**Background**

We are a hobby brand that sells small racing aircraft to club pilots through online shops. Our pilots fly indoors and on calm days outdoors, through gates, by live video in goggles. We need a ready-to-fly 75 mm first-person-view racing quadcopter for two lithium cells. Expected volume is 6,000 a year.

**Goals**

- Full thrust of at least three times the take-off weight.
- At least three minutes of racing on a pack.
- Camera tilt set by hand, at least from 15 to 30 degrees upward.
- Pack changed without tools; USB reached without opening the craft.
- A broken outer part replaced at the field without soldering.
- Video and control over 200 m in open air.

**Constraints**

- Motor diagonal 75 mm; stock 40 mm push-on propellers for 1.5 mm shafts.
- Ready to fly: at most 130 mm wide, 115 mm long, 45 mm high and 80 g.
- Pack: 7.4 V, 500 mAh, 64 x 16.5 x 12 mm, 27 g, with an XT30 connector and a balance plug of 7.8 x 6.8 x 3.6 mm.
- Camera: analog, 14 mm wide, with M2 threads in its sides.
- Control board: 3 mm holes on a 25.5 mm square.
- Radio links: 2.4 GHz ELRS control, 5.8 GHz analog video at 25 mW.
- A vertical gate post 25 mm thick must touch some other part of the craft before a propeller, from any side.
- It must survive a landing at 20 times gravity, 20 N upward on any motor, and a 30 N pull on the battery connector. A crash at 50 times gravity must not throw out the pack.
- It must stand powered on a bench for ten minutes at 35 °C in still air, with its propellers stopped.

---

Heights count from the top of the main plate; the nose is forward.

**What the brief asks of each piece**

1. **Loads.** I set a budget of 67 g at take-off.
   - At the 80 g limit, three times the weight is 240 g, so each rotor must lift 60 g (0.6 N).
   - A landing gives 0.067 x 9.81 x 20 / 4 = 3.3 N a foot.
   - The pack pushes with 0.027 x 9.81 x 50 = 13 N.

**A pack wider than the gap between the propellers**

2. **Propellers below, pack on top.** Motors on a 75 mm diagonal stand 53 mm apart, so 40 mm propellers leave 13 mm between tips. The pack is 16.5 mm wide. With the motors on top, the blades would turn about 10 mm above the plate and strike a pack lying there. With the pack hung below instead, it would take the landings. So the motors hang under the plate, and the pack lies on it between two guards.

3. **Board on its corner.** Set square, the board's rounded corners would reach 20.5 mm from the centre, over propeller discs that begin at 17.5 mm. Turned 45 degrees, its flanks stop at 15.3 mm. Its holes then lie 18 mm from the centre on the craft's axes, where two of them can share the middle body screws.

**A flat plate that carries the motors**

4. **Truss in 7075-T6, 1.5 mm thick.** Each motor pad has two struts. If the 2 mm nose strut alone took the 20 N, over 14 mm, it would see 20 x 14 / (2 x 1.5² / 6) = 373 MPa; the alloy yields near 500.
   - A moulded polycarbonate frame would need struts about 3.7 mm thick for the same load, and would still be softer.
   - Carbon laminate would weigh about 3 g against 5 g. I accept the 2 g: the struts run in many directions, where a balanced laminate is no stiffer, and metal spreads the video transmitter's heat.

**Guards that reach the blades and the ground**

5. **Two flat frames drooping 25 degrees.** A level guard would sit well above the blades and need legs about 24 mm long. The droop brings the side rails down to blade height, so the feet need be only about 7 mm long.

6. **Cross bar.** It is 3.8 x 2.4 mm. If it alone carried both feet of a guard, it would see 6.6 x 24.8 / (3.8 x 2.4² / 6) = 45 MPa, against about 60 at yield. A haunch deepens its root.

7. **Keel as last stop.** The lower cover ends 0.5 mm below the propeller hubs and 9 mm above the ground. A hard landing bends the guards, then lands on the cover.

**Holding the pack without a strap**

8. **Soft cradle.** A 5.6 mm polyurethane bridge is drawn 0.7 mm tight on the pack. A sill rises 1.2 mm behind the pack, and two ribs on the camera mount stop its nose. A rear hoop has two shoulders, drawn 0.3 mm tight on the pack, that keep its tail down behind the sill; the balance plug is squeezed 0.5 mm between them. If the plug alone held the tail, a pack with its plug loose could rise the 1.2 mm that it takes to pass the sill. A rigid cradle couldn't give by 0.7 mm for each pack.

9. **Metal in the screw path.** The soft cradle would creep under the rear screws, so two 3 mm aluminium spacers carry their load. Steel sleeves do the same inside the two middle grommets.

**Thrust, current and heat**

10. **Motors.** I choose 1102 outrunners of 14,000 rpm per volt, driving directly. At 5 A they give 0.68 x 5 = 3.4 mN m. At an estimated 60,000 rpm that is 21 W at the shaft. Lifting 0.6 N through a 40 mm disc needs about 8 W ideally, so the propeller may waste some 60%. Steady torque is 2.4 mN m, so full throttle is for bursts.

11. **Supply.** Four motors and the electronics draw 21 A at peak. The XT30 bears 30 A in peaks, the pack 37 A, and each 12 A bridge sees 5 A.

12. **Transmitter cooling.** It lies in the cover's nose channel under a gap pad that touches the truss. The pad costs 0.8 x 0.0008 / (3 x 0.0055 x 0.0085) = 4.6 K. I estimate 30 K in all in still air.

**Camera tilt**

13. **Two side screws.** They squeeze the mount's cheeks on the camera. Shoulders in the mount stop it at 35 degrees; the end of the cover's floor stops it at 10.

**Wires and aerials**

14. Phase wires run under the side struts, taped, and are soldered to the board. The power leads are bowed, so that only the grommets carry the board. The XT30 is glued under the truss's tail; glued into the lower cover, it would tie that outer part to soldered leads. The aerials lie under the guards' cross bars, video left and control right, more than 1 mm outside the metal truss. Both plug into the board. The transmitter has at most 1.75 mm free beside its shield, too little for a 2.6 mm socket, so a short coax takes its signal to the board and the video aerial's socket there.

**How each piece is made at 6,000 a year**

- Truss: laser-cut sheet, then tumbled to take off burrs. Inside corners are rounded by 1.2 mm.
- Guards: polycarbonate, moulded lying flat. The upright screw holes lean 25 degrees in the mould, so each widens both ways from a narrow throat and needs no slide.
- Camera mount: moulded polycarbonate, with two side pins for the pivot holes.
- Cradle: moulded polyurethane; the core forms the pack's tunnel.
- Lower cover: moulded black polycarbonate with 1.1 mm walls, parted at the truss.
- Battery pad: die-cut self-adhesive neoprene.
- Controller: an eight-layer board, assembled and reflowed.
- Bought: motors, propellers, camera, transmitter, aerials, pack, connectors, grommets, inserts and screws.

**Assembly, upright on the cover**

1. Set six M1.6 inserts hot in the cover.
2. On the bench, solder the capacitor, XT30 and transmitter to the controller; fit grommets and sleeves; snap on the aerials' plugs.
3. Lower these over the cover's two pins. Tape the transmitter, lay on the gap pad.
4. Screw the motors to the truss, tape their wires, stick on the battery pad, and peg on the mount with its camera.
5. Put slow epoxy on top of the XT30, but none under the hole for the cradle's rear peg, and lay the truss on the pins. The grommets hold the truss 0.4 mm high until the screws draw it down, so drive these before the glue sets. A 0.3 mm strip, slid under the XT30 from the tail, holds it up to the truss until the glue has set. Through the truss's windows, solder the phase wires and plug in the camera.
6. Add cradle, spacers and guards; drive six screws at 0.02 N m over the drag of their patches. These are nylon, since locking adhesive would craze polycarbonate.
7. Tape on the aerials. Test with the propellers off, then press them on.
8. Slide in the pack, tuck in its balance plug and connect it.

For service, a guard comes off with three screws and its aerial's tape. The lower cover comes off with all six screws and the transmitter's tape. With the pack out, the video aerial unplugs through the truss's rear right window.

**Check against the brief**

| Target | Verdict |
|---|---|
| 75 mm diagonal, 40 mm propellers | Met: motors 53 mm apart both ways, with 1.5 mm shafts |
| 130 x 115 x 45 mm | Met: about 116 x 104 x 40, with the pack's lead |
| 80 g | Met by estimate: about 71 g, 4 over my budget |
| Thrust three times weight | To be tested: 240 / 71 = 3.4 by estimate |
| Three minutes | To be tested: 400 mAh allows a mean of 8 A |
| Tilt 15 to 30 degrees | Met: 10 to 35 |
| Pack, camera and board fit | Met: 64.3 x 16.7 mm for the pack, 14.1 mm between the cheeks at the camera's pivot, 3 mm board holes on a 25.5 mm square |
| Pack change | Met: no tools |
| USB | To be tested: the keel has a window of 8 x 5.6 mm, but the board lies 9 mm above it, and its USB socket isn't in the model yet. One must be chosen and placed so that a slim plug reaches it through the window |
| Field repair | Met for guards, propellers, aerials, the lower cover, the cradle, the camera and its mount; missed for the motors, which are soldered, and for the truss, which is glued to the soldered XT30. Before release the buyer must say whether the motors may stay so, since plugs of this size bear 1 A against their 5 A; the XT30 needs a fixing to the truss that can be undone |
| 200 m links | To be tested. The transmitter gives the 25 mW at 5.8 GHz; the controller's 2.4 GHz receiver must still be specified as ELRS |
| Post before propeller | Met at rest; the least lead is about 1 mm, beside the nose |
| Landing | To be tested: at 71 g, landing evenly, a foot takes 3.5 N and the bar about 48 MPa |
| 20 N on a motor | To be tested: the nose strut holds by the sum above, but the bars behind it and the motor's base aren't worked out |
| 30 N on the connector | To be tested: 30 / 75 = 0.4 MPa on the glue under the truss |
| Pack at 50 times gravity | To be tested, with the balance plug loose |
| Bench at 35 °C | To be tested: about 65 °C at the transmitter |

Weak spots:

- A post met head-on between the guards hits the lens first.
- With the balance plug left loose, only the hoop's soft shoulders keep the pack's tail behind the sill. They must pass the test at 50 times gravity without the plug, and they make packs slide in harder.
- A hard crash can leave a strut bent, and the truss can't yet be changed at the field.
- Only a slim 500 mAh pack fits.

design.py (build123d, millimetres) builds the pieces and their assembly, and ends with product, the parts list, where each made piece names the folder of its shop programs. Its other words: bodies: what moves as one, the first standing still; joins: how the copies of a body hold; joints: a tree, each at 0 in the pose drawn; holds_by: the pair that keeps a setting, or hand, or load; stops: copies that meet at the end of a range; cables: drawn only; order: each copy with the way it comes from, and how far; show: about six seconds of the product at work; in_place: wound, tied or threaded where it sits; yearly: how many are made in a year; spec: the ratings, loads, sizes and flows of such a product; turn: leaves its place by turning; drives: what moves each axis; tools: tool points with their payload; balances: it walks, flies, swims or balances. Part 1 of 2:

FILE: design.py
"""75 mm FPV pusher quadcopter for two cells. Its left side is +x, its nose -y; heights count from the top of the truss."""

import functools
import math

from build123d import *


# Truss
WHEELBASE = 75
ARM = WHEELBASE / 2 / math.sqrt(2)
PLATE_T = 1.5
PLATE_FILLET = 1.2
MOTOR_PCD, MOTOR_HOLE = 6.6, 1.5  # the three-hole M1.4 face of 1102 motors
PAD_R, LOBE_R, SHAFT_HOLE = 3.3, 2.1, 3.2
STRUT_ANGLE, STRUT_W, STRUT_L = 107, 2.7, 25  # from the front left motor to the side node
NOSE_STRUT = ((24, -28), (11, -29.3), 2)
TAIL_STRUT = ((24, 28.4), (14.5, 34.4), 2.4)
FRONT_SCREW, REAR_SCREW = (9.8, -30.6), (13.3, 35.8)
BOARD_PITCH = 25.5  # the 25.5 x 25.5 whoop board pattern, standing on its corner
BOARD_R = BOARD_PITCH / math.sqrt(2)
MID_SCREW = (BOARD_R, 0)
SCREW_HOLE, PIN_HOLE, PEG_HOLE = 1.7, 2.1, 1.6
END_HOLE = 2  # ISO 273 coarse at the front and rear screws, so that they find the inserts of the moulded cover
NODE_R = 3
CROSS_W, CROSS_END, CROSS_SLOT = 7, 20.6, (5, 13, 3)
SPINE_W, NOSE_BAR_Y, TAIL_BAR_Y = 3, -30, 34.8
TONGUE_W, NOSE_TONGUE, TAIL_TONGUE = 12, -22.5, 42.8  # one takes the transmitter's heat, the other roofs the XT30
MOUNT_PEG, SILL_PEG, PEG_L = (3.8, -26.4), (0, 40.3), 1.3  # pilots of the camera mount and the cradle

# Guards: flat frames that droop outward; corners as seen from above (x, y, radius)
DROOP, WING_AT, GUARD_T = 25, (19, 3), 2.4
GUARD_EDGE = [(7.4, -28.6, 1), (7.4, -36.4, 3), (18.6, -51.2, 1.5), (38.7, -48.4, 4), (54, -38, 1), (48.2, 0, 20),
              (53.7, 39, 1), (37.8, 50.3, 4), (18.8, 51.2, 5), (10.7, 41.8, 4), (10.7, -26.6, 1)]
FRONT_WINDOW = [(12.9, -6.5, 2), (14.2, -3.4, 1), (21, -3.1, 5), (27, -1.9, 5), (45.4, -1.9, 3), (51.2, -36.6, 1),
                (38.3, -46, 3), (19, -45.9, 2), (12.9, -39.3, 3)]
REAR_WINDOW = [(12.9, 6.5, 2), (14.2, 3.4, 1), (21, 3.1, 5), (27, 1.9, 5), (45.5, 1.9, 3), (50.8, 37.8, 1),
               (37, 47.9, 3), (19.8, 48.1, 2), (17.6, 45, 2), (17.6, 34.8, 2), (12.9, 31, 1)]
GUARD_ROUND, CROSS_BAR_W = 0.4, 3.8
SEAT_DEPTH, HEAD_POCKET = 0.6, 3.3
THROAT = 0.6  # a screw's hole is narrowest just under its seat, which is whole all round
SADDLE = (15, 21.6, 5)  # the flat pad at the middle screw: from, to, width
HAUNCH_END, HAUNCH_W = 26.2, 3  # from the saddle the cross bar tapers down to its plain depth
COVE_AT, COVE_R = 21.3, 1.2  # where its underside leaves the truss
POST_TOPS = {FRONT_SCREW: 3.9, REAR_SCREW: 2.3}  # level seats of the guards
SOLE_D, SPIGOT_D, SPIGOT_H = 5.2, 3, 0.7  # a sole under the guard, with a socket for the post's spigot or spacer
REAR_PAD, REAR_PAD_UP = [(11.3, 30.6, 0.6), (17.1, 35.2, 1.5), (17.1, 44.6, 1), (15.4, 46, 1), (11.3, 41, 2)], 1.1
BUMPER_AT = ((54.4, -36.4), (53.7, 37.4))
BUMPER = [(-3.6, -3.4), (-0.2, -4.4), (4, -0.8), (4, 1.6), (-0.4, 4.4), (-2.2, 3.8), (-3.8, 0.6)]  # the rear left one, about its middle
BUMPER_UP, BUMPER_DOWN = 1.2, 3.1
FOOT_OUT, FOOT_DOWN, FOOT_R, FOOT_ROOT = 1.5, 9.4, 0.9, 1.8

# Battery and cradle
PACK_W, PACK_TOP, PACK_FRONT, PACK_L = 16.5, 12.5, -25.2, 64  # a 500 mAh stick pack, 12 thick
STRAP_T, SQUEEZE, TAIL_SQUEEZE, PLUG_SQUEEZE = 1.4, 0.7, 0.3, 0.5
PAD_T, PAD_W = 0.5, 4  # keeps the pouch off the truss and from slipping
BRIDGE_W, WEDGE_OUT = 5.6, 14.6
LEAD_IN, FLARE = 25, 0.9  # the slope of the bridge's mouth and of the sill's ramp; how far the mouth opens
WALL_IN, WALL_OUT = 8.35, 9.45
RAIL_H = 1.6
TAIL_LIFT = 0.8  # how high the pack's tail rides as it slides in: the soft hoop and sill give the rest
SILL_H, SILL_TOP, END_PLAY = 1.2, 0.7, 0.15  # the pack rides over the sill and drops in front of it; lift its tail to pull it out
WALL_FRONT, HOOP_FRONT, HOOP_BACK = 20, 34, 36.8
BALANCE_PLUG, BALANCE_AT = (7.8, 6.8, 3.6), (0, 33.7)  # between the hoop's shoulders
POST_R = 3.1
DRAFT = 1.5

# Camera and its mount
CAMERA_W, PIVOT_Y, TILT, TILT_RANGE = 14, -39.6, 13, (10, 35)  # a 14 mm nano camera with M2 side holes
CAMERA_H, CAMERA_BACK, LENS_D, LENS_FRONT = 13.6, 3, 11.2, 10.4
GLASS_D, PUPIL_D = 8, 3.6
CHEEK_T, EAR_R, PIVOT_HOLE = 1.3, 3.2, 2.2
BROW_FRONT, BROW_BACK, BROW_TOP, BROW_T, BROW_ROUND = -33.3, -27.8, 7.3, 1.3, 1.9
BUFFER_W, BUFFER_H = 1.6, 4.5  # two ribs behind the brow stop the pack

# Motors, 1102; depths count from the mounting face
SHAFT_D, SHAFT_END = 1.5, 11.3
BASE_T, TUBE_D, TUBE_END = 1.6, 4.8, 5.4
BEARING_D, BEARING_W, BEARING_TOPS = 4, 1.2, (0.9, 4.2)  # 681X
STATOR_D, STATOR_H, STATOR_TOP, TEETH = 11, 2, 2.7, 9
AIR_GAP, MAGNET_T, MAGNET_H, POLES = 0.2, 0.5, 2.2, 12  # N52H arcs
BELL_D, BELL_TOP, BELL_END, HUB_END = 13.8, 2.2, 5.7, 7.4

# Propellers, a stock 40 mm size. A blade's sections: radius, leading edge, trailing edge, rise from one to the other, greatest thickness
PROP_HUB_D, PROP_HUB_H = 4.6, 5.2
PROP_BORE, PROP_BORE_DEPTH = 1.49, 4.1  # tight all round on the 1.5 motor shaft: it holds ten times the motor's peak torque
BLADES, BLADE_LEVEL, CAMBER, TRAILING_T = 3, -2.9, 0.05, 0.1
BLADE = [(1.4, 1.2, -1.1, 1.2, 1.3), (3, 2.4, -1.8, 2.1, 1.15), (5.5, 3.7, -2.3, 2.9, 0.85), (9, 4.5, -2.3, 2.8, 0.65), (13, 4.4, -2.5, 2.2, 0.5),
         (16, 3.6, -3, 1.7, 0.4), (18, 2.4, -3.4, 1.3, 0.35), (19.2, 1, -3.4, 0.9, 0.3), (19.8, -0.7, -2.9, 0.4, 0.25)]

# Controller and lower cover
BOARD_W, BOARD_T, BOARD_TOP, BOARD_HOLE = 30.5, 1, -4.6, 3
PHASE_PITCH, PHASE_OUT = 5.6, 14  # the three motor pads on each edge
BATTERY_PADS = ((12.85, 9.45), (9.45, 12.85))  # plus and minus, in the board's own axes
VIDEO_PADS = [(-12.4, -9.4), (-10.7, -9.4), (-9.4, -10.7), (-9.4, -12.4)]
AERIAL_SOCKETS, CAMERA_SOCKET = ((1.3, -10.8), (-0.9, 9.5)), (-9.9, -0.8)  # the receiver's aerial, then the transmitter's
GROMMET_D, GROMMET_BORE, GROMMET_END, GROMMET_SQUEEZE = 4.4, 2, -7.2, 0.4
SLEEVE_D = 2.1  # 14 gauge tube inside the side grommets: the middle screws tighten against it
COVER_T, COVER_ROUND, RIM_Z, KNEE_Z = 1.1, 2, -5.5, -9.3
KEEL_Z, KEEL_IN = -14.6, 4.4  # lower than the propellers' hubs, so that a hard landing ends on it
LOBE_AT, COVER_LOBE, COVER_WAIST = 16, 7.2, 17.3
CHANNEL_NOSE, CHANNEL_FULL = -32.6, (-27, 31.5)
LUG_T, BOSS_R = 1.2, 2.6
INSERT_D, INSERT_L = 2.6, 3  # brass heat-set insert M1.6
USB_WINDOW, VENT_AT, VENT = (8, 5.6), 10, (4.5, 2)
XT30_W, XT30_H, XT30_PITCH, XT30_FRONT, XT30_L = 10.2, 5.2, 5, 32, 10  # Amass XT30U
XT30_ROOM = 0.3  # between the cover's floor and the plug, which is glued to the truss: so the cover seats on its lugs
PLUG_CUPS, SOCKET_BODY, SOCKET_CUPS = 3.7, 4.5, 2.6
VTX, VTX_SHIELD, VTX_Y, VTX_RIB = (8.4, 12, 0.8), (5.5, 8.5, 1.4), -27.6, 2.6
GAP_PAD_T, GAP_PAD_SQUEEZE = 1, 0.2
CAP_D, CAP_L, CAP_Y, CAP_Z = 5, 7, 4.8, -9.95  # it hangs on the board, 1 clear of the cover

# Tape and aerials
TAPE_T, WIRE_D = 0.15, 0.85
STRUT_TAPE, GUARD_TAPE = (11.6, 20.6), (26.6, 43)
DIPOLE_D, DIPOLE_L, DIPOLE_FROM = 4, 25, 27  # half a wave at 5.8 GHz
WHIP_D, WHIP_L, WHIP_FROM, WHIP_TURN, COAX_D = 1.2, 31, 23.4, 46.9, 0.8  # a quarter wave at 2.44 GHz

COS, SIN, TAN = (f(math.radians(DROOP)) for f in (math.cos, math.sin, math.tan))
SLOPE = math.tan(math.radians(DRAFT))
RAMP = math.tan(math.radians(LEAD_IN))
PACK_BACK = PACK_FRONT + PACK_L
HOOP_ROOF = PACK_TOP + BALANCE_PLUG[2] - PLUG_SQUEEZE
CHANNEL_FLOOR = -PLATE_T - XT30_H
TAIL_FLOOR = CHANNEL_FLOOR - XT30_ROOM
XT30_Z = -PLATE_T - XT30_H / 2
VTX_Z = -PLATE_T - GAP_PAD_T + GAP_PAD_SQUEEZE - VTX_SHIELD[2] - VTX[2]
BOARD_HOLES = [(BOARD_R, 0), (-BOARD_R, 0), (0, BOARD_R), (0, -BOARD_R)]
WING = Location((WING_AT[0], 0, WING_AT[1]), (0, DROOP, 0))
ON_FLOOR, HANGING = (Align.CENTER, Align.CENTER, Align.MIN), (Align.CENTER, Align.CENTER, Align.MAX)


def polar(r, angle, about=(0, 0)):
    return about[0] + r * math.cos(math.radians(angle)), about[1] + r * math.sin(math.radians(angle))


def both(point):
    return [point, (-point[0], *point[1:])]


def on_board(u, v):
    """From the board's own axes to the craft's."""
    return (u - v) / math.sqrt(2), (u + v) / math.sqrt(2)


def wing_z(x):
    """Height of a guard's upper face."""
    return WING_AT[1] - (abs(x) - WING_AT[0]) * TAN


def along_wing(x, z=None):
    """The guard's own x for a place on the craft; on its upper face, if no height is given."""
    return (x - WING_AT[0]) * COS - ((wing_z(x) if z is None else z) - WING_AT[1]) * SIN


def seat_z(screw):
    return wing_z(screw[0]) - SEAT_DEPTH


def under_wing(x):
    return wing_z(x) - GUARD_T / COS


def camera_heel(tilt, side):
    """The y of the camera housing's upper (1) or lower (-1) rear edge at a tilt."""
    return PIVOT_Y + CAMERA_BACK * math.cos(math.radians(tilt)) + side * CAMERA_H / 2 * math.sin(math.radians(tilt))


def bar(a, b, width):
    """A round-ended bar from a to b, added to the sketch in hand."""
    SlotCenterPoint(((a[0] + b[0]) / 2, (a[1] + b[1]) / 2), b, width)


def rounded(corners):
    """A polygon of (x, y, radius)."""
    with BuildSketch() as outline:
        Polygon(*[c[:2] for c in corners], align=None)
        for x, y, r in corners:
            if r:
                fillet(outline.vertices().sort_by_distance((x, y, 0))[0], r)
    face = outline.sketch.face()
    return face if face.normal_at().Z > 0 else -face


def mirrored(half):
    """A section that is symmetric about its upright axis, from the corners of one half."""
    return half + [(-x, *rest) for x, *rest in reversed(half)]


def along_y(corners, y0, y1):
    """The prism of a section (x, z, radius) from y0 to y1."""
    return Solid.extrude(Plane.XZ.offset(-y1) * rounded(corners), (0, y0 - y1, 0))


def along_x(corners, x0, x1):
    """The prism of a section (y, z, radius) from x0 to x1."""
    return Solid.extrude(Plane.YZ.offset(x0) * rounded(corners), (x1 - x0, 0, 0))


def drafted_slab(y0, y1, height=20):
    """All between y0 and y1 above the truss, narrowing upward."""
    return along_x([(y0, 0, 0), (y1, 0, 0), (y1 - SLOPE * height, height, 0), (y0 + SLOPE * height, height, 0)], -30, 30)


def turned(profile):
    """A ring or shaft about z from its (r, z) corners."""
    with BuildPart() as part:
        with BuildSketch(Plane.XZ):
            Polygon(*profile, align=None)
        revolve(axis=Axis.Z)
    return part.part


def ring(inner, outer, top, bottom):
    return turned([(inner / 2, bottom), (outer / 2, bottom), (outer / 2, top), (inner / 2, top)])


def corner_places():
    """Each motor's centre and the heading of its side strut: front left, rear left, rear right, front right."""
    return [((ARM, -ARM), STRUT_ANGLE), ((ARM, ARM), -STRUT_ANGLE), ((-ARM, ARM), STRUT_ANGLE - 180), ((-ARM, -ARM), 180 - STRUT_ANGLE)]


def motor_holes():
    return [polar(MOTOR_PCD / 2, heading + turn, at) for at, heading in corner_places() for turn in (60, 180, 300)]


def body_holes():
    return both(FRONT_SCREW) + both(REAR_SCREW) + both(MID_SCREW)


def pin_holes():
    return BOARD_HOLES[2:] + [SILL_PEG]


def blend(wire, r):
    """The wire with its inside corners rounded."""
    return wire.offset_2d(r).offset_2d(-r)


def peg(at, hole):
    """A pilot that hangs from the truss's upper face into a hole of it, with 0.2 of play and a lead-in."""
    r = hole / 2 - 0.1
    return Pos(*at) * turned([(0, 0), (r, 0), (r - SLOPE, 0.3 - PEG_L), (r - 0.3, -PEG_L), (0, -PEG_L)])


# ---------------------------------------------------------------- truss
@functools.cache
def truss_outline():
    with BuildSketch() as truss:
        for at, heading in corner_places():
            with Locations(at):
                Circle(PAD_R)
            bar(at, polar(STRUT_L, heading, at), STRUT_W)
        with Locations(*motor_holes()):
            Circle(LOBE_R)
        for a, b, width in (NOSE_STRUT, TAIL_STRUT):
            for start, end in zip(both(a), both(b)):
                bar(start, end, width)
        with Locations(*both(FRONT_SCREW), *both(REAR_SCREW), *BOARD_HOLES[2:]):
            Circle(NODE_R)
        bar(*both((CROSS_END - CROSS_W / 2, 0)), CROSS_W)
        bar((0, NOSE_BAR_Y), (0, TAIL_BAR_Y), SPINE_W - 0.2)
        bar(*both((FRONT_SCREW[0], NOSE_BAR_Y)), SPINE_W)
        bar(*both((REAR_SCREW[0], TAIL_BAR_Y)), SPINE_W)
        for root, tip in ((NOSE_BAR_Y - 1, NOSE_TONGUE), (TAIL_BAR_Y - 1, TAIL_TONGUE)):
            with Locations((0, (root + tip) / 2)):
                RectangleRounded(TONGUE_W, tip - root, 1.5)
    face = truss.sketch.face()
    with BuildSketch() as blended:
        add(Face(blend(face.outer_wire(), PLATE_FILLET), [blend(w, -PLATE_FILLET) for w in face.inner_wires()]))
        with Locations(*both(((CROSS_SLOT[0] + CROSS_SLOT[1]) / 2, 0))):
            SlotCenterToCenter(CROSS_SLOT[1] - CROSS_SLOT[0], CROSS_SLOT[2], mode=Mode.SUBTRACT)
    return blended.sketch.face()


def make_truss_plate():
    with BuildPart() as plate:
        extrude(truss_outline(), PLATE_T, dir=(0, 0, -1))
        with Locations(*[at for at, _ in corner_places()]):
            Hole(SHAFT_HOLE / 2)
        with Locations(*motor_holes()):
            Hole(MOTOR_HOLE / 2)
        with Locations(*both(MID_SCREW)):
            Hole(SCREW_HOLE / 2)
        with Locations(*both(FRONT_SCREW), *both(REAR_SCREW)):
            Hole(END_HOLE / 2)
        with Locations(*pin_holes()):
            Hole(PIN_HOLE / 2)
        with Locations(*both(MOUNT_PEG)):
            Hole(PEG_HOLE / 2)
    return plate.part


# ---------------------------------------------------------------- guards
def wing_outline(corners):
    return rounded([(along_wing(x), y, r) for x, y, r in corners])


def leaning_slot(screw, low, high, d):
    """The opening, square to the guard, that lets an upright d pass between two heights."""
    with BuildSketch(Plane.XY.offset(-8)) as slot:
        bar((along_wing(screw[0], low), screw[1]), (along_wing(screw[0], high), screw[1]), d)
    return Solid.extrude(slot.sketch.face(), (0, 0, 16))


def level_slab(low, high, x0=-10, x1=70):
    """A slab that lies level on the craft, in the guard's own axes."""
    return WING.inverse() * Solid.make_box(x1 - x0, 140, high - low, Plane((x0, -70, low)))


def head_pockets():
    """For each screw a level seat sunk into the guard."""
    return [leaning_slot(screw, seat_z(screw), seat_z(screw) + sunk, HEAD_POCKET) & level_slab(seat_z(screw), seat_z(screw) + 5)
            for screw, sunk in ((FRONT_SCREW, 1.3), (MID_SCREW, 1.3), (REAR_SCREW, 1.3 + REAR_PAD_UP))]


def funnel(screw, d, start, end):
    """Round at one height; toward the other it keeps one wall upright and opens the other square to the guard, so that it draws."""
    x, y = screw
    lean = (end - start) * TAN
    way = math.copysign(0.01, lean)
    with BuildPart() as opening:
        for z, reach, width in ((start, way, d), (end, lean + way, d + 0.1)):
            with BuildSketch(Plane.XY.offset(z)):
                with Locations((x + reach / 2, y)):
                    SlotCenterToCenter(abs(reach) + 0.02, width)
        loft(ruled=True)
    return WING.inverse() * opening.part


def screw_holes():
    """The halves of the screws' holes above and below their throats; with the lower ones, the sockets for the posts."""
    upper, lower = [], [funnel(screw, SPIGOT_D + 0.1, top + SPIGOT_H, top - 1) for screw, top in POST_TOPS.items()]
    for screw in (FRONT_SCREW, MID_SCREW, REAR_SCREW):
        throat = seat_z(screw) - THROAT
        upper.append(funnel(screw, SCREW_HOLE, throat, seat_z(screw)))
        lower.append(funnel(screw, SCREW_HOLE, throat, POST_TOPS.get(screw, -SPIGOT_H) + SPIGOT_H))
    return upper, lower


def sole(screw):
    """A wedge under the guard that makes its underside level round a screw."""
    with BuildPart() as wedge:
        with BuildSketch(Plane.XY.offset(-GUARD_T)):
            with Locations((along_wing(screw[0], POST_TOPS[screw]), screw[1])):
                Circle(SOLE_D / 2)
        extrude(amount=-3, taper=DRAFT)
        add(level_slab(POST_TOPS[screw], 10), mode=Mode.INTERSECT)
    return wedge.part


def saddle():
    """The level pad at the middle screw, and the haunch that carries its depth out into the cross bar."""
    start, end, width = SADDLE
    top = seat_z(MID_SCREW)
    plan = [(along_wing(start, 0), width / 2, 0.8), (along_wing(end, top), width / 2, 0), (along_wing(HAUNCH_END), HAUNCH_W / 2, 0)]
    with BuildPart() as pad:
        extrude(Pos(0, 0, -6) * rounded(plan + [(x, -y, r) for x, y, r in reversed(plan)]), 10)
        add(WING.inverse() * along_y([(0, 0, 0), (0, top, 0), (end, top, 1.5), (HAUNCH_END, wing_z(HAUNCH_END) - 0.05, 0), (HAUNCH_END - 1, -1, 0), (end, 0, 0)], -5, 5), mode=Mode.INTERSECT)
    return pad.part


def bumper(at):
    """A corner lump with its foot."""
    way = math.copysign(1, at[1])
    section = lambda z, size: Pos(along_wing(at[0]), at[1], z) * rounded([(size * x, size * way * y, 1.2 * size) for x, y in BUMPER])
    with BuildPart() as lump:
        loft([section(BUMPER_UP, 0.8), section(BUMPER_UP - 0.8, 0.98), section(-GUARD_T / 2, 1), section(-BUMPER_DOWN, 0.9)], ruled=True)
        with BuildSketch(Plane((along_wing(at[0]) + FOOT_OUT, at[1], 0), x_dir=(1, 0, 0), z_dir=(0, -1, 0))):
            with BuildLine():
                Polyline((0, -FOOT_DOWN - FOOT_R), (0, 0.2 - BUMPER_DOWN), (FOOT_ROOT, 0.2 - BUMPER_DOWN), (FOOT_R, -FOOT_DOWN))
                RadiusArc((FOOT_R, -FOOT_DOWN), (0, -FOOT_DOWN - FOOT_R), FOOT_R)
            make_face()
        revolve(axis=Axis((along_wing(at[0]) + FOOT_OUT, at[1], 0), (0, 0, 1)))
    return lump.part


@functools.cache
def make_left_guard():
    with BuildPart() as guard:
        with BuildSketch():
            add(wing_outline(GUARD_EDGE))
            add([wing_outline(FRONT_WINDOW), wing_outline(REAR_WINDOW)], mode=Mode.SUBTRACT)
        extrude(amount=-GUARD_T)
        fillet(guard.faces().sort_by(Axis.Z)[-1].edges(), GUARD_ROUND)
        extrude(Pos(0, 0, -1) * wing_outline(REAR_PAD), 1 + REAR_PAD_UP)
        fillet(guard.faces().sort_by(Axis.Z)[-1].edges(), GUARD_ROUND)
        add([saddle(), sole(FRONT_SCREW), sole(REAR_SCREW), *[bumper(at) for at in BUMPER_AT]])
        cove = [(CROSS_END - 3, 0, 0), (COVE_AT, 0, COVE_R), (COVE_AT + 3, -3, 0), (CROSS_END - 3, -3, 0)]
        add(WING.inverse() * along_y(cove, -6, 6), mode=Mode.SUBTRACT)
        for openings in (head_pockets(), *screw_holes()):
            add(openings, mode=Mode.SUBTRACT)
    return guard.part


def make_right_guard():
    with BuildPart() as guard:
        add(mirror(make_left_guard(), Plane.YZ, mode=Mode.PRIVATE))
    return guard.part


def below_guards(y0, y1):
    """The room under both guards."""
    return along_y(mirrored([(18, 0, 0), (18, under_wing(18), 0), (5, under_wing(5), 0)]), y0, y1)


def posts(screw):
    with BuildPart() as pair:
        with Locations(*both(screw)):
            Cone(POST_R, POST_R - 8 * SLOPE, 8, align=ON_FLOOR)
        add(below_guards(screw[1] - 5, screw[1] + 5), mode=Mode.INTERSECT)
    return pair.part


def sole_rooms(screw):
    """Level seats on a pair of posts, for the guards' soles."""
    with BuildPart() as room:
        with BuildSketch(Plane.XY.offset(POST_TOPS[screw])) as plan:
            with Locations((screw[0] - SOLE_D / 2 / COS - 0.1, screw[1])):
                Rectangle(3 * POST_R, 2 * POST_R, align=(Align.MIN, Align.CENTER))
            chamfer(plan.vertices().group_by(Axis.X)[0].sort_by(Axis.Y)[0], 1.6)
        extrude(amount=3, taper=-DRAFT)
    return [room.part, room.part.mirror(Plane.YZ)]


# ---------------------------------------------------------------- cradle and camera mount
def pack_room(y0, y1, roof):
    """The pack's tunnel under a roof, which is given by the corners of its half."""
    return along_y(mirrored([(WALL_IN + (PACK_TOP + 2) * SLOPE, -2, 0), *roof]), y0, y1)


def bridge_room():
    """Drawn tight on the pack, with a mouth that opens toward the tail."""
    roof, mouth = PACK_TOP - SQUEEZE, BRIDGE_W / 2 - FLARE / RAMP
    with BuildPart() as room:
        add(pack_room(-10, 10, [(WALL_IN, roof + 3, 0)]))
        add(along_x([(-10, -2, 0), (10, -2, 0), (10, roof + (10 - mouth) * RAMP, 0), (mouth, roof, 0), (-10, roof, 0)], -15, 15), mode=Mode.INTERSECT)
        fillet(room.edges().filter_by(lambda e: abs(e.center().X) > 5 and e.bounding_box().min.Z > 0), 1.2)
    return room.part


@functools.cache
def cradle_skin():
    """The cradle before the pack's tunnel is taken out."""
    foot, top = WALL_OUT + PACK_TOP * SLOPE, HOOP_ROOF + STRAP_T - 0.2
    with BuildPart() as skin:
        wedge = [(WEDGE_OUT + 0.2, 0, 0), (WEDGE_OUT, under_wing(WEDGE_OUT), 0), (WALL_OUT + 0.2, under_wing(WALL_OUT + 0.2), 0)]
        add(along_y(mirrored([*wedge, (WALL_OUT, PACK_TOP - SQUEEZE + STRAP_T, 2.2)]), -5, 5) & drafted_slab(-BRIDGE_W / 2 - 0.3, BRIDGE_W / 2 + 0.3))
        add(along_y(mirrored([(foot, 0, 0), (foot - RAIL_H * SLOPE, RAIL_H, 0)]), 0, PACK_BACK + END_PLAY + SILL_TOP))
        with BuildPart():
            add(along_y(mirrored([(foot, 0, 0), (WALL_OUT, PACK_TOP + 1, 2.7), (4.7, top, 6.3)]), WALL_FRONT - 1, HOOP_BACK + 2))
            add(along_x([(WALL_FRONT - 0.4, 0, 0), (HOOP_BACK + 0.5, 0, 0), (HOOP_BACK, top + 1, 0), (HOOP_FRONT, top + 1, 0),
                         (HOOP_FRONT - 0.2, PACK_TOP - 0.5, 0.8), (WALL_FRONT, PACK_TOP - 0.5, 1)], -30, 30), mode=Mode.INTERSECT)
        add(posts(REAR_SCREW))
        add(below_guards(0, 50) & drafted_slab(REAR_SCREW[1] - 2.6, REAR_SCREW[1] + 2.6) & Solid.make_box(2 * REAR_SCREW[0], 50, 10, Plane((-REAR_SCREW[0], 0, 0))))
        add(sole_rooms(REAR_SCREW), mode=Mode.SUBTRACT)
    return skin.part


def sill():
    """Across the tail: square toward the pack, a ramp behind."""
    face, top, foot = PACK_BACK + END_PLAY, PAD_T + SILL_H, WALL_OUT + PACK_TOP * SLOPE
    toe = face + SILL_TOP + (SILL_H - 0.2) / RAMP
    return along_x([(face, 0, 0), (toe, 0, 0), (toe, PAD_T + 0.2, 0), (face + SILL_TOP, top, 0), (face + top * SLOPE, top, 0)], -foot, foot)


def make_cradle():
    with BuildPart() as cradle:
        add(cradle_skin())
        add([bridge_room(), pack_room(10, 45, [(WALL_IN, PACK_TOP - TAIL_SQUEEZE, 1), (5, PACK_TOP - TAIL_SQUEEZE, 0.5), (4.2, HOOP_ROOF, 1.5)])], mode=Mode.SUBTRACT)
        add([sill(), peg(SILL_PEG, PIN_HOLE), *[peg(at, CROSS_SLOT[2]) for at in both((CROSS_SLOT[1], 0))]])
        with Locations(*both(REAR_SCREW)):  # eyes for the spacers, which keep the screws' load off the soft posts
            Cone(SPIGOT_D / 2 + 0.05, SPIGOT_D / 2 - 0.05, 4, align=ON_FLOOR, mode=Mode.SUBTRACT)
    return cradle.part


def make_spacer():
    r, top = SPIGOT_D / 2, POST_TOPS[REAR_SCREW] + SPIGOT_H
    return turned([(SCREW_HOLE / 2, 0), (r - 0.1, 0), (r, 0.1), (r, top - 0.1), (r - 0.1, top), (SCREW_HOLE / 2, top)])


@functools.cache
def mount_skin():
    """The camera mount before the camera's room is taken out."""
    side, edge = CAMERA_W / 2 + CHEEK_T, GUARD_EDGE[0][0] - GUARD_T * SIN - 0.1
    with BuildPart() as skin:
        add(posts(FRONT_SCREW))
        brow = [(side + 0.2, 0, 0), (side, under_wing(side), 0), (edge, under_wing(edge), 0), (edge - 0.1, BROW_TOP, 0.3)]
        lean = SLOPE * BROW_TOP
        crown = [(BROW_FRONT - lean, 0, 0), (BROW_BACK + lean, 0, 0), (BROW_BACK, BROW_TOP, BROW_ROUND), (BROW_FRONT, BROW_TOP, GUARD_ROUND)]
        add(along_y(mirrored(brow), -40, -20) & along_x(crown, -15, 15))
        with BuildPart():
            with BuildSketch(Plane.YZ):
                with BuildLine():
                    ear = CenterArc((PIVOT_Y, 0), EAR_R, 120, 190)
                    Polyline(ear @ 1, (PIVOT_Y + 5, 0), (FRONT_SCREW[1], 0), (FRONT_SCREW[1], 5.4), (PIVOT_Y + 3, 5.4), ear @ 0)
                make_face()
            extrude(amount=side + 1, both=True)
            add(along_y(mirrored([(side, -6, 0), (side + 0.1, 0, 0), (side, 6, 0)]), -50, -20), mode=Mode.INTERSECT)
        add(sole_rooms(FRONT_SCREW), mode=Mode.SUBTRACT)
        with Locations(*both((*FRONT_SCREW, POST_TOPS[FRONT_SCREW]))):
            Cone(SPIGOT_D / 2, SPIGOT_D / 2 - 0.1, SPIGOT_H, align=ON_FLOOR)
        with BuildSketch():
            with Locations(*both((MOUNT_PEG[0], PACK_FRONT - END_PLAY))):
                Rectangle(BUFFER_W, PACK_FRONT - BROW_BACK + 0.5, align=(Align.CENTER, Align.MAX))
        extrude(amount=BUFFER_H, taper=DRAFT / 2)
        add([peg(at, PEG_HOLE) for at in both(MOUNT_PEG)])
    return skin.part


def camera_room():
    half, roof = CAMERA_W / 2, BROW_TOP - BROW_T
    with BuildPart() as room:
        add(along_y(mirrored([(half + 0.1, -5, 0), (half, roof, 0)]), -50, BROW_BACK))
        add(along_x([(-50, -6, 0), (BROW_BACK - 0.9, -6, 0), (BROW_BACK - BROW_T, 8, 0), (-50, 8, 0)], -9, 9), mode=Mode.INTERSECT)
        fillet(room.edges().filter_by(lambda e: e.center().Z > 0 and e.center().Y > -49), 0.6)
        heel = camera_heel(TILT_RANGE[1], 1)  # two shoulders end the tilt upward
        for side in (1, -1):
            add(along_y([(side * (half - 0.9), -6, 0), (side * 9, -6, 0), (side * 9, 8, 0), (side * (half - 1.2), 8, 0)], heel - 1, 0)
                & along_x([(heel + 0.2, -6, 0), (0, -6, 0), (0, 8, 0), (heel - 0.1, 8, 0)], -9, 9), mode=Mode.SUBTRACT)
    return room.part


def make_camera_mount():
    with BuildPart() as mount:
        add(mount_skin())
        add(camera_room(), mode=Mode.SUBTRACT)
        with Locations(*both(FRONT_SCREW)):
            Cone(SCREW_HOLE / 2 + 0.1, SCREW_HOLE / 2, POST_TOPS[FRONT_SCREW] + SPIGOT_H, align=ON_FLOOR, mode=Mode.SUBTRACT)
        with Locations((0, PIVOT_Y, 0)):
            Cylinder(PIVOT_HOLE / 2, 30, rotation=(0, 90, 0), mode=Mode.SUBTRACT)
    return mount.part


# ---------------------------------------------------------------- lower cover
def pan_outline(z, inset):
    """Four lobes, with flanks between them that curve round the propellers."""
    gap = COVER_WAIST - COVER_LOBE
    far = (LOBE_AT**2 - gap**2) / (LOBE_AT * math.sqrt(2) - 2 * gap)
    tangent = math.degrees(math.atan2(far / math.sqrt(2), far / math.sqrt(2) - LOBE_AT))
    lobe = lambda k, turn: polar(COVER_LOBE - inset, 90 * k + turn, polar(LOBE_AT, 90 * k))
    with BuildSketch(Plane.XY.offset(z)) as outline:
        with BuildLine():
            for k in range(4):
                ThreePointArc(lobe(k, -tangent), lobe(k, 0), lobe(k, tangent))
                ThreePointArc(lobe(k, tangent), polar(COVER_WAIST - inset, 90 * k + 45), lobe(k + 1, -tangent))
        make_face()
    return outline.sketch.face()


def pan(wall):
    """The pan, or with a wall the room in it, carried up to the truss."""
    knee, keel = KNEE_Z + 0.4 * wall, KEEL_Z + wall
    levels = [(keel, KEEL_IN + 0.45 * wall), (knee, wall), (-PLATE_T, wall - (-PLATE_T - knee) * SLOPE)]
    body = Solid.make_loft([pan_outline(*level).outer_wire() for level in levels], ruled=True)
    return body.fillet(COVER_ROUND - wall, [e for e in body.edges() if e.bounding_box().size.Z < 0.01 and e.center().Z < RIM_Z])


def channel(wall):
    """The trough from nose to tail that carries the transmitter and goes round the XT30; with a wall, the room in it."""
    half = XT30_W / 2 + 0.05 + COVER_T - wall
    trough = lambda floor, y0, y1: along_y(mirrored([(half, floor, 0.2 if wall else 1.3), (half + (-PLATE_T - floor) * SLOPE, -PLATE_T, 0)]), y0, y1)
    section = trough(CHANNEL_FLOOR - COVER_T + wall, -45, 0) + trough(TAIL_FLOOR - COVER_T + wall, 0, 45)
    nose, tail = camera_heel(TILT_RANGE[0], -1), XT30_FRONT + XT30_L - 0.5  # the floor runs on under the camera, and ends its tilt downward
    return section if wall else section & along_x([(nose + 0.05, -9, 0), (tail - 0.3, -9, 0), (tail, 0, 0), (nose - 0.15, 0, 0)], -9, 9)


@functools.cache
def cover_skin():
    """The cover's outside, filled up to the truss."""
    with BuildPart() as skin:
        add([pan(0), channel(0)])
        with BuildSketch(Plane.XY.offset(-PLATE_T)):
            for screw in (FRONT_SCREW, REAR_SCREW):
                with Locations((0, screw[1])):
                    Rectangle(2 * screw[0], 4)
        extrude(amount=-LUG_T)
        with Locations(*[(*at, -PLATE_T) for at in body_holes()[:4]]):
            Cone(BOSS_R - 0.1, BOSS_R, INSERT_L + 0.3, align=HANGING)
        with Locations(*[(*at, GROMMET_END - COVER_T) for at in BOARD_HOLES[2:]]):  # cores out the pins' bosses
            Cone(BOSS_R - COVER_T + 0.2, BOSS_R - COVER_T, 7, align=HANGING, mode=Mode.SUBTRACT)
    return skin.part


def cover_ribs():
    """Two bearers for the transmitter, and the shoulder that takes the push on the XT30, with a fin between its cups.."""
    front, back, low = VTX_Y - VTX[1] / 2 - 0.1, -LOBE_AT - COVER_LOBE + 0.5, CHANNEL_FLOOR
    bearer = [(front - 1.1, low, 0), (back, low, 0), (back - 0.1, VTX_Z, 0), (front, VTX_Z, 0), (front - 0.05, VTX_Z + VTX[2], 0), (front - 1, VTX_Z + VTX[2], 0)]
    shoulder = [(XT30_FRONT - COVER_T - 0.1, TAIL_FLOOR, 0), (XT30_FRONT, TAIL_FLOOR, 0), (XT30_FRONT, TAIL_FLOOR + 1.3, 0), (XT30_FRONT - COVER_T, TAIL_FLOOR + 1.3, 0)]
    fin = [(XT30_FRONT - PLUG_CUPS - 1, TAIL_FLOOR, 0), (XT30_FRONT, TAIL_FLOOR, 0), (XT30_FRONT, XT30_Z + 0.4, 0), (XT30_FRONT - PLUG_CUPS, XT30_Z + 0.4, 0)]
    return [*[along_x(bearer, x - COVER_T / 2, x + COVER_T / 2) for x in (VTX_RIB, -VTX_RIB)],
            along_x(shoulder, -XT30_W / 2 - 0.5, XT30_W / 2 + 0.5), along_x(fin, -COVER_T / 2, COVER_T / 2)]


def make_lower_cover():
    with BuildPart() as room:
        add([pan(COVER_T), channel(COVER_T)])
        with Locations(*[(*at, GROMMET_END) for at in BOARD_HOLES]):  # the grommets' bosses
            Cone(BOSS_R + 0.2, BOSS_R, 7, align=HANGING, mode=Mode.SUBTRACT)
    with BuildPart() as cover:
        add(cover_skin())
        add(room.part, mode=Mode.SUBTRACT)
        front, rear = CHANNEL_FULL
        add(along_x([(front, 0.8 - PLATE_T, 0), (front + 3, RIM_Z, 0), (rear - 3, RIM_Z, 0), (rear, 0.8 - PLATE_T, 0)], -30, 30), mode=Mode.SUBTRACT)
        add(along_x([(-50, CHANNEL_FLOOR, 0), (CHANNEL_NOSE - 1.5, CHANNEL_FLOOR, 0), (CHANNEL_NOSE, -PLATE_T - LUG_T, 0), (CHANNEL_NOSE, 0, 0), (-50, 0, 0)],
                    -6.9, 6.9), mode=Mode.SUBTRACT)
        add(cover_ribs())
        r, tip = GROMMET_BORE / 2, PEG_L - PLATE_T
        with Locations(*BOARD_HOLES[2:]):  # two pins carry the front and rear grommets and pilot the truss
            add(turned([(0, GROMMET_END), (r + 0.05, GROMMET_END), (r - 0.06, tip - 0.4), (r - 0.35, tip), (0, tip)]))
        with Locations(*body_holes()[:4]):
            Cylinder(INSERT_D / 2, 40, mode=Mode.SUBTRACT)
        with Locations(*both((*MID_SCREW, GROMMET_END))):
            Cylinder(INSERT_D / 2, INSERT_L, align=HANGING, mode=Mode.SUBTRACT)
            Cone(INSERT_D / 2 - 0.3, INSERT_D / 2 - 0.1, 8, align=HANGING, mode=Mode.SUBTRACT)
        with BuildSketch(Plane.XY.offset(KEEL_Z)):
            RectangleRounded(*USB_WINDOW, 1, rotation=45)
            with PolarLocations(VENT_AT, 3, start_angle=180, angular_range=270):
                SlotCenterToCenter(*VENT, rotation=90)
        extrude(amount=COVER_T, mode=Mode.SUBTRACT)
    return cover.part


def make_insert():
    return ring(1.6, INSERT_D, 0, -INSERT_L)


# ---------------------------------------------------------------- propellers
def blade_section(row):
    """A cambered aerofoil with a round nose and a fine trailing edge."""
    r, lead, trail, rise, thickness = row
    nose, chord = Vector(r, lead, BLADE_LEVEL + rise / 2), Vector(0, trail - lead, -rise)
    up = Vector(0, chord.Z, -chord.Y).normalized()
    half = lambda u: 1.3 * (thickness - TRAILING_T / 3) * math.sqrt(u) * (1 - u) + TRAILING_T / 2 * u
    point = lambda u, side: nose + chord * u + up * (4 * CAMBER * chord.length * u * (1 - u) + side * half(u))
    points = [point((k / 6) ** 2, math.copysign(1, k)) for k in range(-6, 7)]
    return Wire([Edge.make_spline(points, parameters=list(range(13))), Edge.make_line(points[-1], points[0])])


@functools.cache
def make_propeller_ccw():
    blade = Solid.make_loft([blade_section(row) for row in BLADE])
    with BuildPart() as propeller:
        Cylinder(PROP_HUB_D / 2, PROP_HUB_H, align=HANGING)
        chamfer(propeller.edges().filter_by(GeomType.CIRCLE), 0.3)
        with PolarLocations(0, BLADES):
            add(blade)
        add(turned([(0, 0), (PROP_BORE / 2 + 0.3, 0), (PROP_BORE / 2, -0.3), (PROP_BORE / 2, -PROP_BORE_DEPTH), (0, -PROP_BORE_DEPTH)]), mode=Mode.SUBTRACT)
    return propeller.part


def make_propeller_cw():
    with BuildPart() as propeller:
        add(mirror(make_propeller_ccw(), Plane.XZ, mode=Mode.PRIVATE))
    return propeller.part


# ---------------------------------------------------------------- controller
def make_controller():
    with BuildPart() as board:
        with BuildSketch():
            RectangleRounded(BOARD_W, BOARD_W, (BOARD_W - BOARD_PITCH) / 2)
            with GridLocations(BOARD_PITCH, BOARD_PITCH, 2, 2):
                Circle(BOARD_HOLE / 2, mode=Mode.SUBTRACT)
        extrude(amount=BOARD_T)
    return board.part


def make_grommet():
    """At its free length: the cover's boss squeezes it against the truss."""
    bore, neck, rim, low = GROMMET_BORE / 2, BOARD_HOLE / 2, GROMMET_D / 2, BOARD_TOP - BOARD_T
    top, end = -PLATE_T, GROMMET_END - GROMMET_SQUEEZE
    return turned([(bore, top), (rim - 0.4, top), (rim, top - 0.4), (rim, BOARD_TOP), (neck, BOARD_TOP), (neck, low),
                   (rim, low), (rim, end + 0.4), (rim - 0.4, end), (bore, end)])


def make_sleeve():
    return ring(SCREW_HOLE, SLEEVE_D, -PLATE_T, GROMMET_END)


def make_aerial_socket():
    with BuildPart() as socket:  # Hirose U.FL
        Box(2.6, 2.6, 0.35, align=ON_FLOOR)
        Cylinder(1, 1.25, align=ON_FLOOR)
    return socket.part


def make_aerial_plug():
    with BuildPart() as plug:
        add(turned([(1, 0.45), (1.35, 0.45), (1.35, 2), (1.1, 2.2), (0, 2.2), (0, 1.25), (1, 1.25)]))
        with Locations((2, 0, 1.6)):
            Box(2.4, 1.3, 1.1)
    return plug.part


def make_camera_socket():
    with BuildPart() as socket:  # JST SH, three ways, mouth toward -y
        Box(5, 4.2, 2.9, align=ON_FLOOR)
        with Locations((0, -0.6, 1.5)):
            Box(4, 3, 1.8, mode=Mode.SUBTRACT)
    return socket.part


def make_camera_plug():
    with BuildPart() as plug:
        with Locations((0, -0.6, 1.5)):
            Box(4.02, 3, 1.8)
        with Locations((0, -3, 1.5)):
            Box(4.6, 1.8, 2.4)
    return plug.part


def make_video_transmitter():
    with BuildPart() as module:
        with BuildSketch():
            RectangleRounded(*VTX[:2], 1)
        extrude(amount=VTX[2])
        with Locations((0, 0, VTX[2])):
            Box(*VTX_SHIELD, align=ON_FLOOR)
    return module.part


def make_gap_pad():
    """At its free thickness: the truss squeezes it onto the transmitter's shield, and takes the 0.8 W away at about 30 K of rise."""
    with BuildPart() as pad:
        Box(*VTX_SHIELD[:2], GAP_PAD_T, align=ON_FLOOR)
    return pad.part


def make_capacitor():
    """Lying along +z, with its leads bent toward -y, up to the inner ends of the battery pads."""
    r, rise = CAP_D / 2, BOARD_TOP - BOARD_T - CAP_Z
    pad_x, pad_y = on_board(BATTERY_PADS[0][0] - 1.8, BATTERY_PADS[0][1])
    with BuildPart() as capacitor:
        add(turned([(0, 0), (r - 0.3, 0), (r, 0.3), (r, CAP_L - 2.2), (r - 0.3, CAP_L - 1.7), (r, CAP_L - 1.2), (r, CAP_L - 0.3), (r - 0.3, CAP_L), (0, CAP_L)]))
        for x, _ in both((1, 0)):
            with BuildLine() as lead:
                FilletPolyline((x, 0, CAP_L - 0.5), (x, 0, CAP_L + 1), (x, 1.6 - rise, CAP_L + 1), (x * pad_x, 0.7 - rise, pad_y - CAP_Y),
                               (x * pad_x, -rise, pad_y - CAP_Y), radius=0.5)
            sweep(Face(Wire.make_circle(0.25, Plane((x, 0, CAP_L - 0.5)))), lead.wire())
    return capacitor.part


def make_dipole():
    """The video aerial along z: a moulded body, which tapers to the coax, and the radiator's end."""
    body, r, tip = along_wing(GUARD_TAPE[1]) - along_wing(DIPOLE_FROM), DIPOLE_D / 2, DIPOLE_L - 2
    return turned([(0, -2), (COAX_D / 2 + 0.05, -2), (r, 0), (r, body - 0.6), (0.7, body + 0.4), (0.7, tip - 0.3), (0.4, tip), (0, tip)])


def make_whip():
    """The receiver's aerial: the coax's sleeved core, along -x; its end turns aft under the guard's rail."""
    run, bend = along_wing(WHIP_TURN) - along_wing(WHIP_FROM), 2
    with BuildPart() as whip:
        with BuildLine() as core:
            FilletPolyline((0, 0, 0), (-run, 0, 0), (-run, WHIP_L - run + (2 - math.pi / 2) * bend, 0), radius=bend)
        sweep(Face(Wire.make_circle(WHIP_D / 2, Plane.YZ)), core.wire())
    return whip.part


# ---------------------------------------------------------------- motor, in the way it hangs; its leads leave toward +x
def make_motor_base():
    with BuildPart() as base:
        with BuildSketch():
            Circle(2.8)
            for turn in (60, 180, 300):
                bar((0, 0), polar(MOTOR_PCD / 2, turn), 2.8)
        extrude(amount=-BASE_T)
        Cylinder(TUBE_D / 2, TUBE_END, align=HANGING)
        Cylinder(BEARING_D / 2 - 0.3, TUBE_END, align=HANGING, mode=Mode.SUBTRACT)
        Cylinder(BEARING_D / 2, BEARING_TOPS[0] + BEARING_W, align=HANGING, mode=Mode.SUBTRACT)
        with Locations((0, 0, -BEARING_TOPS[1])):
            Cylinder(BEARING_D / 2, BEARING_W, align=HANGING, mode=Mode.SUBTRACT)
        with PolarLocations(MOTOR_PCD / 2, 3, start_angle=60):
            Hole(0.7)
    return base.part


def make_stator():
    with BuildPart() as stator:
        with BuildSketch(Plane.XY.offset(-STATOR_TOP)):
            Circle(STATOR_D / 2)
            Circle(STATOR_D / 2 - 0.45, mode=Mode.SUBTRACT)
            with PolarLocations(STATOR_D / 2, TEETH, start_angle=180 / TEETH):
                Rectangle(2, 0.8, mode=Mode.SUBTRACT)
            with PolarLocations(4, TEETH):
                Rectangle(2.4, 0.9)
            Circle(TUBE_D / 2 + 0.65)
            Circle(TUBE_D / 2, mode=Mode.SUBTRACT)
        extrude(amount=-STATOR_H)
    return stator.part


def make_winding():
    middle = -STATOR_TOP - STATOR_H / 2
    with BuildPart() as coil:
        with BuildSketch(Plane(origin=(3.2, 0, middle), x_dir=(0, 1, 0), z_dir=(1, 0, 0))):
            RectangleRounded(2.1, STATOR_H + 1.3, 0.9)
        extrude(amount=1.65)
        fillet(coil.faces().sort_by(Axis.X)[-1].edges(), 0.3)
        with Locations((4, 0, middle)):
            Box(3, 0.9, STATOR_H, mode=Mode.SUBTRACT)
    with BuildPart() as winding:
        with PolarLocations(0, TEETH):
            add(coil.part)
        add(ring(5.8, 6.8, -STATOR_TOP + 0.5, -STATOR_TOP + 0.1))  # the crossovers from coil to coil
        with Locations((3.9, 0, -0.05)):  # the three lead-outs, in their sleeve
            Box(1, 2.6, STATOR_TOP - 0.4, align=HANGING)
    return winding.part


def make_outer_race():
    return turned([(1.15, -0.1), (1.65, -0.1), (1.65, 0), (BEARING_D / 2, 0), (BEARING_D / 2, -BEARING_W), (1.65, -BEARING_W), (1.65, 0.1 - BEARING_W), (1.15, 0.1 - BEARING_W)])


def make_inner_race():
    return ring(SHAFT_D, 2.2, 0, -BEARING_W)


def make_motor_shaft():
    r = SHAFT_D / 2
    return turned([(0, 0.1), (r - 0.15, 0.1), (r, -0.05), (r, -0.4), (r - 0.15, -0.4), (r - 0.15, -0.7), (r, -0.7), (r, 0.3 - SHAFT_END), (r - 0.2, -SHAFT_END), (0, -SHAFT_END)])


def make_shaft_washer():
    return ring(SHAFT_D, 2.5, -0.7, -BEARING_TOPS[0])


def make_shaft_clip():
    with BuildPart() as clip:
        add(ring(SHAFT_D - 0.3, 2.7, -0.4, -0.7))
        with Locations((1, 0, 0)):
            Box(2, 0.9, 2, mode=Mode.SUBTRACT)
    return clip.part


def make_magnets():
    inner, top = STATOR_D + 2 * AIR_GAP, (MAGNET_H - STATOR_H) / 2 - STATOR_TOP
    with BuildPart() as magnets:
        add(ring(inner, inner + 2 * MAGNET_T, top, top - MAGNET_H))
        with PolarLocations(inner / 2, POLES):  # twelve arcs, on their film of glue
            Box(2 * MAGNET_T - 0.2, 0.5, 20, mode=Mode.SUBTRACT)
    return magnets.part


def make_flux_ring():
    return ring(STATOR_D + 2 * (AIR_GAP + MAGNET_T), BELL_D - 0.4, -BELL_TOP, -BELL_END + 0.4)

def make_bell():
    r = BELL_D / 2
    with BuildPart() as bell:
        add(turned([(r - 0.2, -BELL_TOP - 0.1), (r, -BELL_TOP - 0.1), (r, -BELL_END), (r - 0.9, -BELL_END - 0.8), (2.2, -HUB_END + 0.5), (1.7, -HUB_END),
                    (SHAFT_D / 2, -HUB_END), (SHAFT_D / 2, -TUBE_END), (1.1, -TUBE_END), (1.6, -BELL_END - 0.4), (r - 1.1, -BELL_END - 0.1),
                    (r - 0.6, -BELL_END + 0.4), (r - 0.2, -BELL_END + 0.4)]))
        with BuildSketch(Plane.XY.offset(-BELL_END + 0.2)):  # cooling windows between six spokes
            with PolarLocations(0, 6):
                add(rounded([(2.5, -0.8, 0.4), (5.2, -2.3, 0.6), (5.7, 0, 3), (5.2, 2.3, 0.6), (2.5, 0.8, 0.4)]))
        extrude(amount=-2, mode=Mode.SUBTRACT)
    return bell.part


# ---------------------------------------------------------------- camera, looking along +z from its pivot
def make_camera_housing():
    with BuildPart() as housing:
        with BuildSketch(Plane.XY.offset(-CAMERA_BACK)):
            RectangleRounded(CAMERA_W, CAMERA_H, 0.8)
        extrude(amount=8)
        add(turned([(0, -CAMERA_BACK), (10, -CAMERA_BACK), (10, 0.1), (6.8, 2.3), (4.6, 3.2), (4.6, 3.7), (0, 3.7)]), mode=Mode.INTERSECT)
        with Locations((0, 0, -CAMERA_BACK)):
            Box(7, 7, 2.5, align=ON_FLOOR, mode=Mode.SUBTRACT)
        Cylinder(3.5, 10, mode=Mode.SUBTRACT)
        with Locations(*both((CAMERA_W / 2 - 1.5, 0, 0))):
            Cylinder(1, 3, rotation=(0, 90, 0), mode=Mode.SUBTRACT)
    return housing.part


def make_lens_barrel():
    r = LENS_D / 2
    with BuildPart() as barrel:
        add(turned([(0, 0), (3.5, 0), (3.5, 3.7), (r - 0.7, 3.7), (r - 0.4, 4.1), (r - 0.4, 6.1), (r, 6.4), (r, LENS_FRONT - 0.6),
                    (r - 0.5, LENS_FRONT), (r - 1, LENS_FRONT), (r - 1.1, LENS_FRONT - 0.2), (GLASS_D / 2, LENS_FRONT - 0.2),
                    (GLASS_D / 2, LENS_FRONT - 0.8), (0, LENS_FRONT - 0.8)]))
        with Locations((0, 0, 5.1)), PolarLocations(r - 0.4, 30):
            Box(0.5, 0.45, 1.8)
    return barrel.part


def make_lens_glass():
    """A shallow dome, with the ring of the pupil in its middle."""
    r = GLASS_D / 2
    with BuildPart() as glass:
        with BuildSketch(Plane.XZ):
            with BuildLine():
                Polyline((0, LENS_FRONT + 0.3), (0, LENS_FRONT - 0.8), (r, LENS_FRONT - 0.8), (r, LENS_FRONT - 0.3))
                TangentArc((0, LENS_FRONT + 0.3), (r, LENS_FRONT - 0.3), tangent=(1, 0))
            make_face()
        revolve(axis=Axis.Z)
        add(ring(PUPIL_D - 0.4, PUPIL_D, LENS_FRONT + 1, LENS_FRONT + 0.1), mode=Mode.SUBTRACT)
    return glass.part


def make_sensor_board():
    with BuildPart() as board:
        with BuildSketch(Plane.XY.offset(-CAMERA_BACK)):
            RectangleRounded(CAMERA_W - 2.4, CAMERA_W - 2.4, 1)
        extrude(amount=-0.7)
        with Locations((0, 0, -CAMERA_BACK)):
            Box(5, 5, 0.8, align=ON_FLOOR)
        with Locations((-2, 4, -CAMERA_BACK - 0.7), (-2, -2, -CAMERA_BACK - 0.7)):
            Box(5, 3, 0.6, align=HANGING)
    return board.part


# ---------------------------------------------------------------- battery and plugs
def make_battery():
    with BuildPart() as pack:
        Box(PACK_W, PACK_L, PACK_TOP - PAD_T, align=(Align.CENTER, Align.MIN, Align.MIN))
        fillet(pack.edges(), 1.5)
    return pack.part


def make_battery_pad():
    """It covers all of the truss that lies under the pack."""
    with BuildPart() as pad:
        with BuildSketch() as outline:
            with Locations((0, PACK_FRONT)):
                Rectangle(PAD_W, PACK_L, align=(Align.CENTER, Align.MIN))
            for start, end, width in ((PACK_FRONT, NOSE_TONGUE + 1, TONGUE_W + 1), (-CROSS_W / 2 - 0.5, CROSS_W / 2 + 0.5, PACK_W), (TAIL_BAR_Y - 2.5, PACK_BACK, PACK_W)):
                with Locations((0, start)):
                    Rectangle(width, end - start, align=(Align.CENTER, Align.MIN))
            fillet(outline.vertices(), 1)
            with Locations(*BOARD_HOLES[2:]):
                RectangleRounded(2 * NODE_R + 1, 2 * NODE_R + 4, NODE_R)
        extrude(amount=PAD_T)
    return pad.part


def make_balance_plug():
    width, length, height = BALANCE_PLUG
    with BuildPart() as plug:
        Box(width, length, height, align=ON_FLOOR)
        chamfer(plug.edges().filter_by(Axis.Y), 0.4)
        with Locations(*both((2.2, 0.8, height))):
            Box(0.9, length, 1, mode=Mode.SUBTRACT)
        with Locations((0, -length / 2, height / 2)), GridLocations(2.5, 0, 3, 1):
            Box(1, 5, 1, mode=Mode.SUBTRACT)
    return plug.part


def xt30_section(inset):
    """Square on the plus side, bevelled on the other."""
    w, h = XT30_W / 2 - inset, XT30_H / 2 - inset
    return [(w, -h, 0.3), (w, h, 0.3), (1.3 - w, h, 0), (-w, h - 1.3, 0), (-w, 1.3 - h, 0), (1.3 - w, -h, 0)]


def xt30_pins(y, d, length):
    return [Solid.make_cylinder(d / 2, length, Plane((x, y, 0), z_dir=(0, 1, 0))) for x, _ in both((XT30_PITCH / 2, 0))]


def make_xt30_plug():
    with BuildPart() as plug:
        add(along_y(xt30_section(0), 0, XT30_L))
        add(along_y(xt30_section(0.6), XT30_L - 5.5, XT30_L), mode=Mode.SUBTRACT)
        add(xt30_pins(-PLUG_CUPS, 2, PLUG_CUPS + XT30_L - 1))
    return plug.part


def make_xt30_socket():
    with BuildPart() as socket:
        add([along_y(xt30_section(0.6), -5.3, 0), along_y(xt30_section(0), 0, SOCKET_BODY), *xt30_pins(SOCKET_BODY, 2, SOCKET_CUPS)])
        add(xt30_pins(-5.3, 2, 4.6), mode=Mode.SUBTRACT)
    return socket.part


# ---------------------------------------------------------------- tape
def wrap(half, length):
    """Tape wound round a section, along y."""
    inner = rounded(mirrored(half))
    with BuildPart() as tape:
        extrude(Plane.XZ * Face(inner.outer_wire().offset_2d(TAPE_T), [inner.outer_wire()]), length, dir=(0, 1, 0))
    return tape.part


def make_strut_tape():
    return wrap([(STRUT_W / 2, -PLATE_T - WIRE_D - 0.1, 0.3), (STRUT_W / 2, 0, 0)], STRUT_TAPE[1] - STRUT_TAPE[0])


def guard_tape(half_under, depth, radius):
    return wrap([(half_under, -GUARD_T - depth, radius), (CROSS_BAR_W / 2, -GUARD_T, 0), (CROSS_BAR_W / 2 + 0.05, 0, 0)],
                along_wing(GUARD_TAPE[1]) - along_wing(GUARD_TAPE[0]))


def make_left_guard_tape():
    return guard_tape(DIPOLE_D / 2 + 0.05, DIPOLE_D, DIPOLE_D / 2 - 0.1)


def make_right_guard_tape():
    return guard_tape(WHIP_D / 2 + 0.15, WHIP_D, 0.4)


# ---------------------------------------------------------------- screws
def shank(d, length):
    return [(d / 2, 0.2 - length), (d / 2 - 0.2, -length), (0, -length)]


def cross_screw(profile, span):
    """A screw from its profile, with a cross recess in the head."""
    top = profile[0][1]
    with BuildPart() as screw:
        add(turned(profile))
        for plane in (Plane.XZ, Plane.YZ):
            with BuildSketch(plane):
                Polygon((-span / 2, top), (-span / 6, top - span / 2), (span / 6, top - span / 2), (span / 2, top), align=None)
            extrude(amount=span / 8, both=True, mode=Mode.SUBTRACT)
    return screw.part


def make_motor_screw():
    return cross_screw([(0, 0.6), (0.95, 0.6), (1.2, 0.35), (1.2, 0), (0.7, 0), *shank(1.4, 3)], 1.6)


def make_camera_screw():
    return cross_screw([(0, 1.6), (1.2, 1.6), (1.8, 1.2), (2, 0.7), (2, 0), (1, 0), *shank(2, 4)], 2.1)


def cap_screw(length):
    with BuildPart() as screw:
        add(turned([(0, 1.6), (1.4, 1.6), (1.5, 1.45), (1.5, 0), (0.8, 0), *shank(1.6, length)]))
        with BuildSketch(Plane.XY.offset(1.6)):
            RegularPolygon(0.75, 6, major_radius=False)
        extrude(amount=-0.9, mode=Mode.SUBTRACT)
    return screw.part


# ---------------------------------------------------------------- places
LIFT = FOOT_R - (WING * Pos(along_wing(BUMPER_AT[0][0]) + FOOT_OUT, 0, -FOOT_DOWN)).position.Z  # it stands on its feet
UP = Pos(0, 0, LIFT)
LEFT_WING, RIGHT_WING = UP * WING, UP * Location((-WING_AT[0], 0, WING_AT[1]), (0, -DROOP, 0))
MOTORS = [UP * Pos(*at, -PLATE_T) * Rot(0, 0, heading) for at, heading in corner_places()]
PROPS = [UP * Pos(*at, -PLATE_T - HUB_END) * Rot(0, 0, angle) for (at, _), angle in zip(corner_places(), (-46, 60, 196, 197))]
ROTORS = ["front left rotor", "rear left rotor", "rear right rotor", "front right rotor"]
BOARD = UP * Pos(0, 0, BOARD_TOP - BOARD_T) * Rot(0, 0, 45)
ON_BOARD = BOARD * Pos(0, 0, BOARD_T)
